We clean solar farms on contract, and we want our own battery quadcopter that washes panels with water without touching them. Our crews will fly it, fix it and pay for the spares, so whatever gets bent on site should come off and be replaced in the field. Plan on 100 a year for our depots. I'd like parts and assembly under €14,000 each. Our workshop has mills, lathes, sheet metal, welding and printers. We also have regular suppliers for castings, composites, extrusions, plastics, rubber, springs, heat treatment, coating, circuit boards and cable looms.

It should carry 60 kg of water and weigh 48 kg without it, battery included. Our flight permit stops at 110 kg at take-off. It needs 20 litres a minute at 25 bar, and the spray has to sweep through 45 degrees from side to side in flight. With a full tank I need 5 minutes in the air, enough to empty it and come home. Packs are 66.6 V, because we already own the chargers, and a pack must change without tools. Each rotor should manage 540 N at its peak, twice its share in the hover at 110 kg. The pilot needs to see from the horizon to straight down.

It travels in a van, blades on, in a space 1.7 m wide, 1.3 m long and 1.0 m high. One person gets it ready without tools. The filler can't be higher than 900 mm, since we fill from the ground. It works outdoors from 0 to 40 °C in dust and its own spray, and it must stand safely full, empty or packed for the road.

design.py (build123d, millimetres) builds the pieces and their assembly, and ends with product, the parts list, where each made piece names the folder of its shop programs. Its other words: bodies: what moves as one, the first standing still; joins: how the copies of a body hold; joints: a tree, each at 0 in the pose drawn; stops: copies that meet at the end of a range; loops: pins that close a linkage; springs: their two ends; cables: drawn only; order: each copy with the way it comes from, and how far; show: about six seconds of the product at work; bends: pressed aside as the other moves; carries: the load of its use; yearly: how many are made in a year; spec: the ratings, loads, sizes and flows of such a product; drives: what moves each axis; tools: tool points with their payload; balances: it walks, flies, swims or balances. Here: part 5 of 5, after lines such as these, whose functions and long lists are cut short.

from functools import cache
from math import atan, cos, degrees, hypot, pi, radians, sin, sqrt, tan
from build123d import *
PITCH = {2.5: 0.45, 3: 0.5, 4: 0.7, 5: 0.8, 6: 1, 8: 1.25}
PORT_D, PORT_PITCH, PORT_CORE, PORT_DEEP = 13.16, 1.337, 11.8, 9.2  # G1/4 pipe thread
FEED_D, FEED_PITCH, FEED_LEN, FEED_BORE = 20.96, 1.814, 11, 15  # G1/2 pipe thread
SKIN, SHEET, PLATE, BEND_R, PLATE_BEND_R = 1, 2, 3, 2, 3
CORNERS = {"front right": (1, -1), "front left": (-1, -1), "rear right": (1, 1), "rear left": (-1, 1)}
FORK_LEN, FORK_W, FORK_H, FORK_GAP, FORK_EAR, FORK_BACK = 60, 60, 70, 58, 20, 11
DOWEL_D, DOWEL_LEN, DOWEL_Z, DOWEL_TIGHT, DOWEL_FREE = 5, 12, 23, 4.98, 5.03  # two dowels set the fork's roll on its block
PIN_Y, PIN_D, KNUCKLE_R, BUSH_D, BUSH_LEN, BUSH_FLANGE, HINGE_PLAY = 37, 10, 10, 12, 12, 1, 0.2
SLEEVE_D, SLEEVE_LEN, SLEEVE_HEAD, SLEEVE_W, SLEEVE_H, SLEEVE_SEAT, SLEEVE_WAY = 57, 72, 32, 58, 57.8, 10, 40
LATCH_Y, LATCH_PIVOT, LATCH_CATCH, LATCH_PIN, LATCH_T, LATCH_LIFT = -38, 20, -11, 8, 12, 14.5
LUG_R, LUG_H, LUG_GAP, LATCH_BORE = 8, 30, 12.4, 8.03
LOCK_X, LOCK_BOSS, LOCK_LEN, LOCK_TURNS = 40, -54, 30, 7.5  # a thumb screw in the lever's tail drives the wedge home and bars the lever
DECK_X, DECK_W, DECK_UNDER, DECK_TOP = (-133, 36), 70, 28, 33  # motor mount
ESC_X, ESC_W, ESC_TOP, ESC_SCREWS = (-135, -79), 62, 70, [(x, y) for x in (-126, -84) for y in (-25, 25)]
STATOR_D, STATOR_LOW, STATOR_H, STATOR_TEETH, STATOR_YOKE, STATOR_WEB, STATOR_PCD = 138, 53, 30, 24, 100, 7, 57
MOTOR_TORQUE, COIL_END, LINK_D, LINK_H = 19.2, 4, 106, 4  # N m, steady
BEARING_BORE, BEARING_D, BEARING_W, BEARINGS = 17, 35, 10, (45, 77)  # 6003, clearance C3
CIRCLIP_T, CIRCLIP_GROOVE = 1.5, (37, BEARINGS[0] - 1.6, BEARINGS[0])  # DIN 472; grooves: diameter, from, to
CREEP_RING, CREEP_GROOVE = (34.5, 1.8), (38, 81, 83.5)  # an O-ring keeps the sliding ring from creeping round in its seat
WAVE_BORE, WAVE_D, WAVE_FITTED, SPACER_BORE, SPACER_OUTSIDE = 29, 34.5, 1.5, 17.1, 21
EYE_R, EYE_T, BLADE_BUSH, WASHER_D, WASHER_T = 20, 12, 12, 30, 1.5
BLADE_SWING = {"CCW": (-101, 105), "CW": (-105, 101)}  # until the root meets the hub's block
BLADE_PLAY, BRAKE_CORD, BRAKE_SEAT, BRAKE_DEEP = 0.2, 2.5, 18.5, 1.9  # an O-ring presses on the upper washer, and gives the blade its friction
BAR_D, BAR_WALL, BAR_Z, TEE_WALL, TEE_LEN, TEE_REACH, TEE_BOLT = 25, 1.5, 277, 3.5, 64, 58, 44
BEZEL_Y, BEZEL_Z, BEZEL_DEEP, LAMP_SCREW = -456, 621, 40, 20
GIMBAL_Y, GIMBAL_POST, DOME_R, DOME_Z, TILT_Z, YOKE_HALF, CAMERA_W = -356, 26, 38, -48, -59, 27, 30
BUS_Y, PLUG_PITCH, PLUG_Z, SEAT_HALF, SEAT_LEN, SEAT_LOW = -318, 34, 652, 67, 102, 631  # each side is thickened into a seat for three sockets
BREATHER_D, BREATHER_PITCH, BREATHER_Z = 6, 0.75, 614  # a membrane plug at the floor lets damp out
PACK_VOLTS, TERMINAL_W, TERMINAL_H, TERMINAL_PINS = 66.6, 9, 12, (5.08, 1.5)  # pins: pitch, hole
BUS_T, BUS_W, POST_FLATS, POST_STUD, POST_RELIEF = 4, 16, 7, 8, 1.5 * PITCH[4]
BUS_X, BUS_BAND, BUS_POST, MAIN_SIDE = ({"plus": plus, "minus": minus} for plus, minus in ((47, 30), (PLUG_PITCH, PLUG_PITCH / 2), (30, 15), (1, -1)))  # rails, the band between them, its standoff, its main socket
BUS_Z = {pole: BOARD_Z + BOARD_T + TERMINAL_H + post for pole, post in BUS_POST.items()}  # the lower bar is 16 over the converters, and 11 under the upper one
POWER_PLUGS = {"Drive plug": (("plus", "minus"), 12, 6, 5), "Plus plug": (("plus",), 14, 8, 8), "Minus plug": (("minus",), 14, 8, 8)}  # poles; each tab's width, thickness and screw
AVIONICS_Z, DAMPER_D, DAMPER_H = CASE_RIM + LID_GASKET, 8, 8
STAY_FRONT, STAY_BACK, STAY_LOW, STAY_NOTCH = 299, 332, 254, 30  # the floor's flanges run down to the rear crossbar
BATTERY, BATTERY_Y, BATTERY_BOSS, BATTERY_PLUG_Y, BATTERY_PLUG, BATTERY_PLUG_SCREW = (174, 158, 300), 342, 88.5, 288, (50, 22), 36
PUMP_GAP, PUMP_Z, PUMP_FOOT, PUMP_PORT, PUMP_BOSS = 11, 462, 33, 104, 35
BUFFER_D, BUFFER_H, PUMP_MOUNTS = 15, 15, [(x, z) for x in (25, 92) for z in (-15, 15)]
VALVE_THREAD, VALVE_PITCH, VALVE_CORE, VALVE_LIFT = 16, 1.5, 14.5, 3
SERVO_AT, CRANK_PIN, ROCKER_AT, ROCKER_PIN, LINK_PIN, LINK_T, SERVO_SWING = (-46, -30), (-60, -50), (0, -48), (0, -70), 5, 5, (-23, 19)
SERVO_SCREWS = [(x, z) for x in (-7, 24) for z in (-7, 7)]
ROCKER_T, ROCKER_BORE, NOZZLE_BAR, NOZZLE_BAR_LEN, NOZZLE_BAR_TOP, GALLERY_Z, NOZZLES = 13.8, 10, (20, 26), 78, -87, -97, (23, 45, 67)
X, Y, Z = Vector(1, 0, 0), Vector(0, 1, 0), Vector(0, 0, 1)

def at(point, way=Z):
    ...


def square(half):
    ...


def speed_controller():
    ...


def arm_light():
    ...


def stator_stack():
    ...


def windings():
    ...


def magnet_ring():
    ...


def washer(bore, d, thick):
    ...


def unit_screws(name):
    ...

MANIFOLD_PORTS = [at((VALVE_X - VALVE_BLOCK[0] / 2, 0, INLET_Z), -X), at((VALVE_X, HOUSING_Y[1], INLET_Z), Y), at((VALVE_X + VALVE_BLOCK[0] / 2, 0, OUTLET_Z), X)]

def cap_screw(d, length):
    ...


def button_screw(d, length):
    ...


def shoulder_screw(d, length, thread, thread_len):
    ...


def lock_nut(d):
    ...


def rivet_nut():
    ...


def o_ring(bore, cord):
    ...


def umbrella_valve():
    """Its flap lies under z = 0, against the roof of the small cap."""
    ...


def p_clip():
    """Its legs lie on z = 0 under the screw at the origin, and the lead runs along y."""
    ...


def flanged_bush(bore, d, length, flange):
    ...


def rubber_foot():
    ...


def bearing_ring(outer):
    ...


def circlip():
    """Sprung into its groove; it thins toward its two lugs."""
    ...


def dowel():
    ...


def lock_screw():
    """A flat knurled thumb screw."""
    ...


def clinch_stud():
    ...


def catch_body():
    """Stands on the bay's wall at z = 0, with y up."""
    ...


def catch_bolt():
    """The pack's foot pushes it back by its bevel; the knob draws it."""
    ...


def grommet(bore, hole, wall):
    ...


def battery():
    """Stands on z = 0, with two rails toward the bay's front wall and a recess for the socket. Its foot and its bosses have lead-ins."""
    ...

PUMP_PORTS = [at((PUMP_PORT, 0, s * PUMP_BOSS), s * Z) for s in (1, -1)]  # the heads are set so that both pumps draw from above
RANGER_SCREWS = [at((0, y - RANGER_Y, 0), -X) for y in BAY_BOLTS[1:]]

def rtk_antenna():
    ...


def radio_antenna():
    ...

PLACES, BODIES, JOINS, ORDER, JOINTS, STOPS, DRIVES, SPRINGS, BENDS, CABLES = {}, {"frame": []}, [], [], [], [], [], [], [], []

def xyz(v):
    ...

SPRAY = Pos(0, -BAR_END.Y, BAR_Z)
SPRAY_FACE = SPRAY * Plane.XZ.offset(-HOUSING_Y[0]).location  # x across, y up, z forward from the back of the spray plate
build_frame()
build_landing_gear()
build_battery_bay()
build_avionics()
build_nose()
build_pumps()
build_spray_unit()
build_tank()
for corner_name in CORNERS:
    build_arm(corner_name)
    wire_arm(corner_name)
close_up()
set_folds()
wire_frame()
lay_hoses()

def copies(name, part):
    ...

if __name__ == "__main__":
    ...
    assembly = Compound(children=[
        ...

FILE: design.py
        *copies("Latch pin", shoulder_screw(LATCH_PIN, LUG_H, 6, 11)),  # Latch pin
        *copies("Rivet nut", rivet_nut()),  # Rivet nut
        *copies("Friction ring", o_ring(BLADE_BUSH, BRAKE_CORD)),  # Friction ring
        *copies("Lead clip", p_clip()),  # Lead clip
        *copies("Stay grommet", grommet(BAR_D - 1, STAY_NOTCH, SHEET)),  # Stay grommet
        *copies("Vent valve", umbrella_valve()),  # Vent valve
        *copies("Magnet ring", magnet_ring()),  # Magnet ring
        *copies("Bearing outer ring", bearing_ring(outer=True)),  # Bearing outer ring
        *copies("Bearing inner ring", bearing_ring(outer=False)),  # Bearing inner ring
        *copies("Wave spring", washer(WAVE_BORE, WAVE_D, WAVE_FITTED)),  # Wave spring
        *copies("Circlip", circlip()),  # Circlip
        *copies("Creep ring", o_ring(*CREEP_RING)),  # Creep ring
        *copies("Stator", stator_stack()),  # Stator
        *copies("Windings", windings()),  # Windings
        *copies("Speed controller", speed_controller()),  # Speed controller
        *copies("Arm light", arm_light()),  # Arm light
        *copies("Hinge bush", flanged_bush(PIN_D, BUSH_D, BUSH_LEN, 18)),  # Hinge bush
        *copies("Hinge pin", shoulder_screw(PIN_D, FORK_H, 8, 13)),  # Hinge pin
        *copies("Dowel", dowel()),  # Dowel
        *copies("Lock screw", lock_screw()),  # Lock screw

        *copies("Sleeve grommet", grommet(35, SLEEVE_WAY, SLEEVE_SEAT)),  # Sleeve grommet
        *copies("Bumper", rubber_foot()),  # Bumper
        *copies("RTK antenna", rtk_antenna()),  # RTK antenna
        *copies("Radio antenna", radio_antenna()),  # Radio antenna
        *copies("Battery", battery()),  # Battery
        *copies("Clinch stud", clinch_stud()),  # Clinch stud
        *copies("Battery latch", catch_body()),  # Battery latch
        *copies("Battery latch bolt", catch_bolt()),  # Battery latch bolt
        *copies("Button screw M2.5x8", button_screw(2.5, 8)),  # Button screw M2.5x8
        *copies("Button screw M3x6", button_screw(3, 6)),  # Button screw M3x6
        *copies("Button screw M3x8", button_screw(3, 8)),  # Button screw M3x8
        *copies("Button screw M3x10", button_screw(3, 10)),  # Button screw M3x10
        *copies("Button screw M4x10", button_screw(4, 10)),  # Button screw M4x10
        *copies("Button screw M4x12", button_screw(4, 12)),  # Button screw M4x12
        *copies("Button screw M4x16", button_screw(4, 16)),  # Button screw M4x16
        *copies("Button screw M4x20", button_screw(4, 20)),  # Button screw M4x20
        *copies("Button screw M4x25", button_screw(4, 25)),  # Button screw M4x25
        *copies("Button screw M4x40", button_screw(4, 40)),  # Button screw M4x40
        *copies("Button screw M4x45", button_screw(4, 45)),  # Button screw M4x45
        *copies("Button screw M4x8", button_screw(4, 8)),  # Button screw M4x8
        *copies("Button screw M5x6", button_screw(5, 6)),  # Button screw M5x6
        *copies("Button screw M5x10", button_screw(5, 10)),  # Button screw M5x10
        *copies("Button screw M5x12", button_screw(5, 12)),  # Button screw M5x12
        *copies("Button screw M5x40", button_screw(5, 40)),  # Button screw M5x40
        *copies("Button screw M5x45", button_screw(5, 45)),  # Button screw M5x45
        *copies("Button screw M6x16", button_screw(6, 16)),  # Button screw M6x16
        *copies("Button screw M6x25", button_screw(6, 25)),  # Button screw M6x25
        *copies("Button screw M6x45", button_screw(6, 45)),  # Button screw M6x45
        *copies("Button screw M8x12", button_screw(8, 12)),  # Button screw M8x12
        *copies("Button screw M8x30", button_screw(8, 30)),  # Button screw M8x30
        *copies("Cap screw M3x10", cap_screw(3, 10)),  # Cap screw M3x10
        *copies("Cap screw M4x12", cap_screw(4, 12)),  # Cap screw M4x12
        *copies("Cap screw M4x16", cap_screw(4, 16)),  # Cap screw M4x16
        *copies("Cap screw M5x30", cap_screw(5, 30)),  # Cap screw M5x30
        *copies("Cap screw M6x16", cap_screw(6, 16)),  # Cap screw M6x16
        *copies("Cap screw M6x20", cap_screw(6, 20)),  # Cap screw M6x20
        *copies("Lock nut M3", lock_nut(3)),  # Lock nut M3
        *copies("Lock nut M4", lock_nut(4)),  # Lock nut M4
        *copies("Lock nut M5", lock_nut(5)),  # Lock nut M5
        *copies("Lock nut M6", lock_nut(6)),  # Lock nut M6
        *copies("Lock nut M8", lock_nut(8)),  # Lock nut M8
    ])


# ---------------------------------------------------------------- product
def made(material, finish, *names, **more):
    return {name: {"folder": name.lower().replace(" ", "_"), "material": material, "finish": finish, **more} for name in names}


def bought(name, material, finish, grams, *threads, **more):
    return {"bought": name, "material": material, "finish": finish, "grams": grams, **({"threads": list(threads)} if threads else {}), **more}


def thread(d, mouth, length, male=False, pitch=None):
    """Runs down -z of the place at its mouth."""
    ends = [xyz((mouth * Pos(0, 0, -z)).position) for z in (0, length)]
    return {"male": male, "d": d, "pitch": pitch or PITCH[d], "from": ends[0], "to": ends[1]}


def pipe_thread(mouth=Location(), male=True):
    return thread(PORT_D, mouth, 7 if male else PORT_DEEP, male, PORT_PITCH)


def feed_thread(mouth=Location(), male=True):
    return thread(FEED_D, mouth, FEED_LEN + (not male), male, FEED_PITCH)


ANODISED, BLACK, BLACK_PLASTIC, GREY_PLASTIC, WHITE_PLASTIC = "#1c1c1e anodised aluminium", "black paint", "black plastic", "#7d8286 plastic", "#f2f5f8 plastic"
BLACK_STAINLESS, ZINC_FLAKE = "#232325 stainless steel", "#2a2a2c zinc flake on steel"
STANDARDS = {"Button screw": "ISO7380", "Cap screw": "ISO4762", "Lock nut": "ISO10511", "Set screw": "ISO4026", "Tapping screw": "TAPPING"}
MOTOR = f"frameless outrunner motor {STATOR_D} x {STATOR_H}, 45 rpm/V, {MOTOR_TORQUE} N m rated in its cooling air, 34.6 N m peak, 24 slots, 28 poles"
DRIVER = "brushless speed controller 25-80 V, 70 A steady and 200 A peak from the pack, PWM and CAN, IPX6, with screw terminals and position light"
PUMP = "plunger pump 25 bar, 10 L/min, with brushless motor 66 V 500 W, PWM driver, G1/2 ports, check valves and bypass"
CAMERA = "FPV HD camera 12 V 4 W on a gimbal with a brushless tilt motor and encoder, with dome and dampers"
SERVO = "waterproof servo 12 V, 3.2 N m, metal gears"
VALVE = "pressure-balanced cartridge solenoid valve 12 V 8 W, normally shut, 25 bar, with its cage, seat and seals"
CATCH = "flanged spring slam latch, bevelled bolt 14 x 10, 9 mm travel, 20 N spring, 2 kN, with pull knob"
LAMP = "LED landing light 12 V 10 W, IP67"
PIECES = {
    **made("aluminium 6061-T6", ANODISED, "Side beam", "Cross beam", "Corner block A", "Corner block B", "Arm tube right", "Arm tube left", "Motor mount", "Clamp cap", "Lead clamp", "Motor base", "Motor bell",
           "Leg frame", "Leg socket", "Crossbar", "Manifold", "Nozzle bar", "Servo crank", "Power case"),
    **made("aluminium 6061-T6", "aluminium", "Bearing spacer"),
    **made("aluminium 6063-T6", ANODISED, "Battery guide"),
    **made("copper", "red paint", "Plus bar"),
    **made("copper", BLACK, "Minus bar"),
    **made("aluminium 7075-T6", ANODISED, "Hinge fork", "Arm sleeve", "Latch lever", "Prop hub", "Hub bar"),
    **made("aluminium 5052-H32", ANODISED, "Motor disc", "Avionics tray", "Avionics deck", "Pump plate", "Spray plate", "Battery bay", "Battery floor", "Tank keeper"),
    **made("stainless steel 420", "stainless steel", "Motor shaft"),
    **made("stainless steel 303", "stainless steel", "Blade bush"),
    **made("stainless steel 304", "stainless steel", "End washer", "Latch spring"),
    **made("ASA", BLACK_PLASTIC, "Pod tub", "Pod shroud"),
    **made("ASA", GREY_PLASTIC, "Nose cover", "Rear cover"),
    **made("PA12", BLACK_PLASTIC, "Cradle right", "Cradle left", "Clip cradle right", "Clip cradle left", "Skid shoe", "Tee half A", "Tee half B", "Servo housing", "Lamp bezel"),
    **made("PA12", GREY_PLASTIC, "Nose shell"),
    **made("acetal (POM)", BLACK_PLASTIC, "Blade washer"),
    **made("acetal (POM)", "#d4d4ce plastic", "Swing link"),
    **made("rubber EPDM", "black rubber", "Skid pad", "Tank pad", "Large gasket", "Small gasket", "Socket gasket", "Lead grip"),
    **made("foam", "black rubber", "Lid gasket"),
    **made("HDPE", WHITE_PLASTIC, "Tank"),
    **made("HDPE", BLACK_PLASTIC, "Large cap", "Small cap"),
    **made("FR4", "green plastic", "Power board"),
    # screws and nuts are A2-70; those in tapped holes go in with medium thread locker
    **{name: {"bought": f"{standard} {name.split()[-1]}", "finish": "stainless steel" if name == "Button screw M3x8" else BLACK_STAINLESS}
       for name in PLACES for kind, standard in STANDARDS.items() if name.startswith(kind)},
    "Friction ring": {"bought": "ORING 12x2.5"},
    "Creep ring": {"bought": "ORING {}x{}".format(*CREEP_RING)},
    "Circlip": bought(f"bore circlip DIN 472 {BEARING_D} x {CIRCLIP_T}, groove 37 x 1.6", "stainless spring steel", "stainless steel", 3.3, flexible=True),
    "Bumper": {"bought": "FOOT 10x3"},
    "Dowel": {"bought": f"ISO2338 {DOWEL_D}x{DOWEL_LEN}", "finish": "stainless steel"},
    **{"Blade " + hand: bought(f"folding propeller blade 54 x 20 {hand}, 12 mm eye, 60 kg thrust, from a weighed and balanced pair", "carbon-filled nylon PA6-CF30", "#3c4046 plastic", 330) for hand in BLADE_SWING},
    "Wave spring": bought("wave spring washer for a 35 mm bearing seat, 3 high when free, 80 N at 1.5", "stainless spring steel", "stainless steel", 0.9, flexible=True),
    "Lock screw": bought("flat knurled thumb screw DIN 653 M6 x 30, stainless, with a locking patch", "stainless steel", BLACK_STAINLESS, 24, thread(6, Location(), LOCK_LEN, True)),
    "Sleeve grommet": bought("cable grommet, bore 35, for a 40 mm hole in a 10 mm wall", "rubber EPDM", "black rubber", 5.5, flexible=True),
    "Bearing outer ring": {"bought": "BEARING 6003"},
    "Bearing inner ring": {"bought": "BEARING 6003"},
    "Hinge pin": bought("shoulder screw 10 x 70, M8, ISO 7379, 12.9", "alloy steel 12.9", ZINC_FLAKE, 58, thread(8, Location(), 13, True)),
    "Latch pin": bought("shoulder screw 8 x 30, M6, ISO 7379, 12.9", "alloy steel 12.9", ZINC_FLAKE, 19, thread(6, Location(), 11, True)),
    "Swing pivot": bought("shoulder screw 8 x 16, M6, ISO 7379, 12.9", "alloy steel 12.9", ZINC_FLAKE, 13.5, thread(6, Location(), 11, True)),
    "Link pin": bought("shoulder screw 5 x 6, M4, stainless", "stainless steel", "stainless steel", 3.4, thread(4, Location(), 8, True)),
    "Hinge bush": bought("flanged composite bush 10 x 12 x 12, flange 18", "bronze strip with PTFE lining", "bronze", 4.2),
    "Swing bush": bought("flanged composite bush 8 x 10 x 5.5, flange 15", "bronze strip with PTFE lining", "bronze", 1.9),
    "Rivet nut": bought("blind rivet nut M6, flat head, sheet 0.5-3, stainless", "stainless steel", "stainless steel", 4.3, thread(6, Pos(0, 0, -7.5), 6.5)),
    "Lead clip": bought("rubber-lined stainless clip for a 10 mm lead, M5", "stainless steel", "black rubber", 6.5),
    "Stay grommet": bought("cable grommet, bore 24, for a 30 mm hole in a 2 mm wall", "rubber EPDM", "black rubber", 3, flexible=True),
    "Vent valve": bought("umbrella and duckbill vent valve 20 mm, lets air in at 2 mbar and out at 20", "rubber EPDM", "black rubber", 0.6, flexible=True),
    "Controller damper": bought("rubber buffer mount 8 x 8 M3, stud 5 mm and tapped hole", "steel plates bonded to silicone rubber", "black rubber", 1.5,
                                thread(3, Location(), 5, True), thread(3, Pos(0, 0, DAMPER_H), 4.5)),
    "Battery latch": bought(CATCH, "aluminium", BLACK, 22),
    "Battery latch bolt": bought(CATCH, "stainless steel", "stainless steel", 28),
    "Clinch stud": {"bought": "STUD M4x12", "finish": "stainless steel"},
    "Grommet": bought("cable grommet, bore 15, for a 20 mm hole in a 2.5 mm wall", "rubber EPDM", "black rubber", 2, flexible=True),
    "Window grommet": bought("cable grommet, bore 27, for a 30 mm hole in a 5 mm wall", "rubber EPDM", "black rubber", 2, flexible=True),
    "Beam spacer": bought("spacer sleeve 8 x 5.3 x 28", "aluminium", "aluminium", 2.1),
    "Keeper spacer": bought("spacer sleeve 12 x 6.4 x 4", "aluminium", "aluminium", 0.9),
    "Rubber mount": bought("rubber buffer mount 15 x 15 M4, stud 10 mm and tapped hole", "steel plates bonded to natural rubber", "black rubber", 7.6,
                           thread(4, Location(), 10, True), thread(4, Pos(0, 0, BUFFER_H), 6)),
    "Stator": bought(MOTOR, "electrical steel", "steel", 1040),
    "Windings": bought(MOTOR, "copper", "copper", 530),
    "Magnet ring": bought(MOTOR, "steel with NdFeB magnets", BLACK, 550),
    "Speed controller": bought(DRIVER, "aluminium", BLACK, 300, *[thread(4, at((x, y, DECK_TOP), -Z), 9) for x, y in ESC_SCREWS]),
    "Arm light": bought(DRIVER, "PC", "#dcebff plastic", 5),
    "Battery": bought("lithium polymer battery pack 18S, 66.6 V, 30 Ah, 25 C, with switch, protection board, fuse, thermistor and latch striker", "ABS", "#2b2d30 plastic", 12500),
    "Battery socket": bought("blind-mate battery socket 80 V, 350 A steady, 700 A for 30 s, two poles of six blades each and CAN, sealed", "PA66", BLACK_PLASTIC, 120, *[thread(4, Pos(s * BATTERY_PLUG_SCREW, 0, -SHEET), 8) for s in (-1, 1)]),
    **{name: bought(f"flanged socket with its latching plug, {rating}, IP67", "silvered copper in PA66", finish, grams,
                    *[thread(POWER_PLUGS[name][3], at((0, BUS_Z[pole] - PLUG_Z, BUS_X[pole] - SEAT_HALF), Y), POWER_PLUGS[name][2]) for pole in POWER_PLUGS[name][0]])
       for name, rating, finish, grams in (("Drive plug", "two poles, polarised, 7 mm contacts, 150 A steady, 250 A for 30 s", BLACK_PLASTIC, 56),
                                           ("Plus plug", "one pole, key A, 12 mm contact, 350 A steady, 700 A for 30 s", "#c0281e plastic", 58),
                                           ("Minus plug", "one pole, key B, 12 mm contact, 350 A steady, 700 A for 30 s", BLACK_PLASTIC, 72))},
    **{pole.title() + " standoff": bought(f"male-female hexagon standoff M4 x {length} + {POST_STUD}, {POST_FLATS} across flats, brass", "brass", "brass", round(0.3607 * length, 2),
                                          thread(4, Pos(0, 0, -POST_RELIEF), POST_STUD - POST_RELIEF, True), thread(4, Pos(0, 0, length), POST_STUD)) for pole, length in BUS_POST.items()},
    "Breather": bought("breather and drain plug M6 x 0.75 with its sealing ring, IP67", "PA66", BLACK_PLASTIC, 0.6, thread(BREATHER_D, Location(), 5, True, BREATHER_PITCH)),
    "Compass": bought("GNSS receiver with compass and antenna, 5 V 0.3 W, IP67", "ABS", BLACK_PLASTIC, 16),
    "Pump plug": bought("XT30PW (2+2) socket with its plug, two 15 A poles and two signal pins", "nylon", BLACK_PLASTIC, 4),
    "Power terminal": bought("board power terminal M4 with four pins, 70 A", "brass", "tin-plated steel", 7, thread(4, Pos(0, 0, TERMINAL_H), 9)),
    "Lead seal": bought("split sealing insert for six leads, for a 28 mm hole, IP66", "TPE", "black rubber", 5, flexible=True),
    **{name: bought(unit, "aluminium", BLACK, grams, *[thread(3, at((x, y, 0), -Z), 6) for x, y in unit_screws(name)]) for name, unit, grams in (
        ("Flight controller", "flight controller 5 V 5 W with inertial sensors, barometer, PWM, serial ports and two CAN buses, IP67", 90),
        ("RTK receiver", "dual-antenna RTK receiver 5 V 2 W, gives place and heading over a serial port, IP67", 45), ("Radio", "control and video radio 12 V 6 W, IP67", 45))},
    "RTK antenna": bought("helical GNSS antenna 30 x 44", "ABS", BLACK_PLASTIC, 18),
    "Radio antenna": bought("rod antenna 2.4 GHz, SMA", "TPE", BLACK_PLASTIC, 12, thread(6.35, at((0, 0, 0), -Z), 6, pitch=0.7)),
    "Antenna socket": bought("SMA bulkhead socket", "brass", "brass", 4, thread(6.35, Pos(0, 0, 8), 8, True, 0.7)),
    "Antenna nut": bought("SMA panel nut 1/4-36", "brass", "brass", 0.5, thread(6.35, Pos(0, 0, 2), 2, pitch=0.7)),
    "Landing light": bought(LAMP, "aluminium", BLACK, 90, *[thread(3, at((x, 0, 0), Y), 8) for x in (-LAMP_SCREW, LAMP_SCREW)]),
    "Landing light lens": bought(LAMP, "PC", "#8b9096 plastic", 6),
    "Gimbal plate": bought(CAMERA, "aluminium", BLACK, 12, *[thread(2.5, Pos(x, y), 7) for x, y in square(GIMBAL_POST)]),
    "Gimbal damper": bought(CAMERA, "silicone", "black rubber", 1),
    "Gimbal yoke": bought(CAMERA, "aluminium", BLACK, 45),
    "Gimbal dome": bought(CAMERA, "PC", "clear", 16),
    "Gimbal motor": bought(CAMERA, "aluminium", BLACK, 9),
    "Gimbal camera": bought(CAMERA, "aluminium", BLACK, 22),
    "Gimbal lens": bought(CAMERA, "glass", "#401a28 plastic", 0.5),
    "Radar": bought("obstacle radar 77 GHz, 12 V 3 W, IP67", "PBT", BLACK_PLASTIC, 110),
    "Height sensor": bought("height radar 77 GHz, 12 V 2 W, CAN, IP67", "PBT", BLACK_PLASTIC, 60, *[thread(5, mouth, 10) for mouth in RANGER_SCREWS]),
    "Pump case": bought(PUMP, "aluminium", BLACK, 620, *[feed_thread(port, False) for port in PUMP_PORTS], *[thread(4, at((x, PUMP_FOOT, z), Y), 11) for x, z in PUMP_MOUNTS]),
    "Pump rotor": bought(PUMP, "stainless steel", "steel", 180),
    "Servo case": bought(SERVO, "aluminium", BLACK, 62, *[thread(2.5, Pos(x, y), 6) for x, y in SERVO_SCREWS]),
    "Servo shaft": bought(SERVO, "stainless steel", "steel", 6),
    "Valve coil": bought(VALVE, "stainless steel", BLACK, 95, thread(VALVE_THREAD, Location(), 7, True, VALVE_PITCH)),
    "Valve plunger": bought(VALVE, "stainless steel", "stainless steel", 15),
    "Hose fitting": bought("hose fitting G1/4 with its sealing ring, for 10 mm hose", "brass", "brass", 24, pipe_thread()),
    "Pump fitting": bought("hose fitting G1/2 with its sealing ring, for 10 mm hose", "brass", "brass", 44, feed_thread()),
    "Suction elbow": bought("swivel hose elbow G1/2 with its sealing ring and ferrule, for 13 mm bore hose", "brass", "brass", 70, feed_thread()),
    "Hose elbow": bought("swivel hose elbow G1/4 with its sealing ring, for 10 mm hose", "brass", "brass", 38, pipe_thread()),
    "Nozzle elbow": bought("swivel hose elbow G1/4 with its sealing ring, for 10 mm hose, stainless", "stainless steel", "stainless steel", 36, pipe_thread()),
    "Nozzle": bought("flat fan nozzle G1/4, 15 degrees, 6.7 L/min at 25 bar, with its sealing ring", "stainless steel", "stainless steel", 16, pipe_thread()),
    "Suction tee": bought("Y piece from a 16 mm bore hose to two of 13 mm bore, with its clips and mounting lug", "acetal (POM)", "#2a5caa plastic", 30),
    "Tank outlet": bought("tank outlet for a 52 x 6 coarse neck, with strainer and seal, G1/2", "PP", BLACK_PLASTIC, 45, feed_thread(Pos(0, 0, 16), False)),
    "Flow meter": bought("turbine flow meter 12 V, 1-30 L/min, G1/2 swivel elbow with its seal", "acetal (POM)", BLACK_PLASTIC, 50, feed_thread()),
}

MOST_THRUST = 540  # newtons a rotor: twice the hovering thrust at 110 kg
ROTORS = {f"{corner} rotor": 1 if sx == sy else -1 for corner, (sx, sy) in CORNERS.items()}  # against the clock, seen from above: 1


def inside(mouth, depth):
    return xyz((mouth * Pos(0, 0, -depth)).position)


def flying(turns, seconds, **more):
    """The rotors so many turns from rest, with whatever else moves meanwhile."""
    moves = {name.replace("_", " "): value for name, value in more.items()}
    return {"move": {**{rotor: way * 360 * turns for rotor, way in ROTORS.items()}, **moves}, "seconds": seconds, "steady": True}


product = {
    "name": "Solar panel cleaning quadcopter",
    "yearly": 100,
    "pieces": PIECES,
    "bodies": BODIES,
    "joins": JOINS,
    "joints": JOINTS,
    "stops": STOPS,
    "loops": [{"between": ["swing link", "nozzle swing"], "at": xyz((SPRAY_FACE * Pos(*ROCKER_PIN, PLATE + 1 + ROCKER_T)).position), "axis": [0, -1, 0]}],
    "springs": SPRINGS,
    "bends": BENDS,
    "drives": DRIVES,
    # Rails
    #   66.6 V: the 18-cell pack, through its own switch and fuse; 260 A hovering full with the pumps on, 616 A for 10 s with all rotors at their peak;
    #     two 35 mm2 leads from the battery socket to the differently keyed plus and minus plugs (each 350 A steady, 700 A for 30 s), and two coated copper bus bars of 64 mm2 in the sealed case
    #   the power board takes 18 A from the bars, for the pumps and four converters, each behind its own 500 V fuse:
    #     12 V, 3.3 A for the spray gear and the light; 12 V, 1.7 A for the camera and the radars; 12 V, 0.8 A for the radio alone; 5 V, 2 A for the flight controller, the RTK receiver and the compass alone
    # Loads
    #   each rotor: its speed controller, 61 A hovering full (290 N at 1830 rpm) and 150 A at the peak; two 8 AWG leads from a polarised 150 A plug on the bus bars to its terminals,
    #     three 8 AWG phase leads (87 A hovering), and a PWM and CAN lead from the flight controller
    #   each pump: its own driver, 8 A behind a 12 A ceramic fuse; a four-core lead from a four-pole plug (supply, and a speed signal through an optocoupler)
    #   12 V spray, each load on its own fuse: valve 0.7 A and landing light 0.9 A, each on a MOSFET that the flight controller sets; servo 1.3 A, flow meter; their signals reach the flight controller through resistors
    #   12 V sensors, each on its own fuse: camera and tilt motor 0.4 A; radar 0.3 A and height radar 0.2 A, on a clamped CAN bus of their own
    #   12 V radio: 0.5 A. 5 V: flight controller with the compass 1.1 A, RTK receiver 0.4 A on a JST XH plug that fits none of the 12 V PH sockets; receiver and compass each have their own lead to the flight controller
    #   two coaxial leads to the RTK antennas, which also give the heading, and two to the radio's sockets; the pack reports over the rotors' CAN bus
    # There are no brakes or rotor encoders. The pack's switch cuts all drives, and the remote stops the motors.
    "cables": CABLES,
    "order": ORDER,
    "tools": [{"on": "Tank-1", "at": [0, 0, 500], "payload_kg": 60}],
    "carries": [{"on": ["Tank-1"], "newtons": 590}],
    "balances": True,
    "show": [flying(1, 1.2, camera_tilt=60),
             flying(2, 0.6, spray_valve=VALVE_LIFT, right_pump=360, left_pump=360),
             flying(4, 1.1, nozzle_servo=SERVO_SWING[1], right_pump=1080, left_pump=1080),
             flying(7, 1.6, nozzle_servo=SERVO_SWING[0], right_pump=2160, left_pump=2160),
             flying(9, 1.1, nozzle_servo=0, right_pump=2880, left_pump=2880),
             flying(10, 1, spray_valve=0, camera_tilt=0)],
    "spec": {"grams": 48000, "size": [None, None, 810], "volts": PACK_VOLTS, "watts": 15000,
             "loads": [{"on": f"Prop hub-{k + 1}", "newtons": MOST_THRUST, "way": [0, 0, 1]} for k in range(len(CORNERS))],
             "work": [{"drive": "nozzle servo", "by": "motor", "out": "nozzle swing", "travel": 45, "newtons": 400, "rated": 1100}],
             "flows": [{"of": "water", "bar": 25, "in": inside(SPRAY * MANIFOLD_PORTS[0], 10), "out": inside(SPRAY * MANIFOLD_PORTS[2], 10),
                        "open": {"spray valve": VALVE_LIFT}, "shut": {"spray valve": 0}, "bore": 3}]},
}
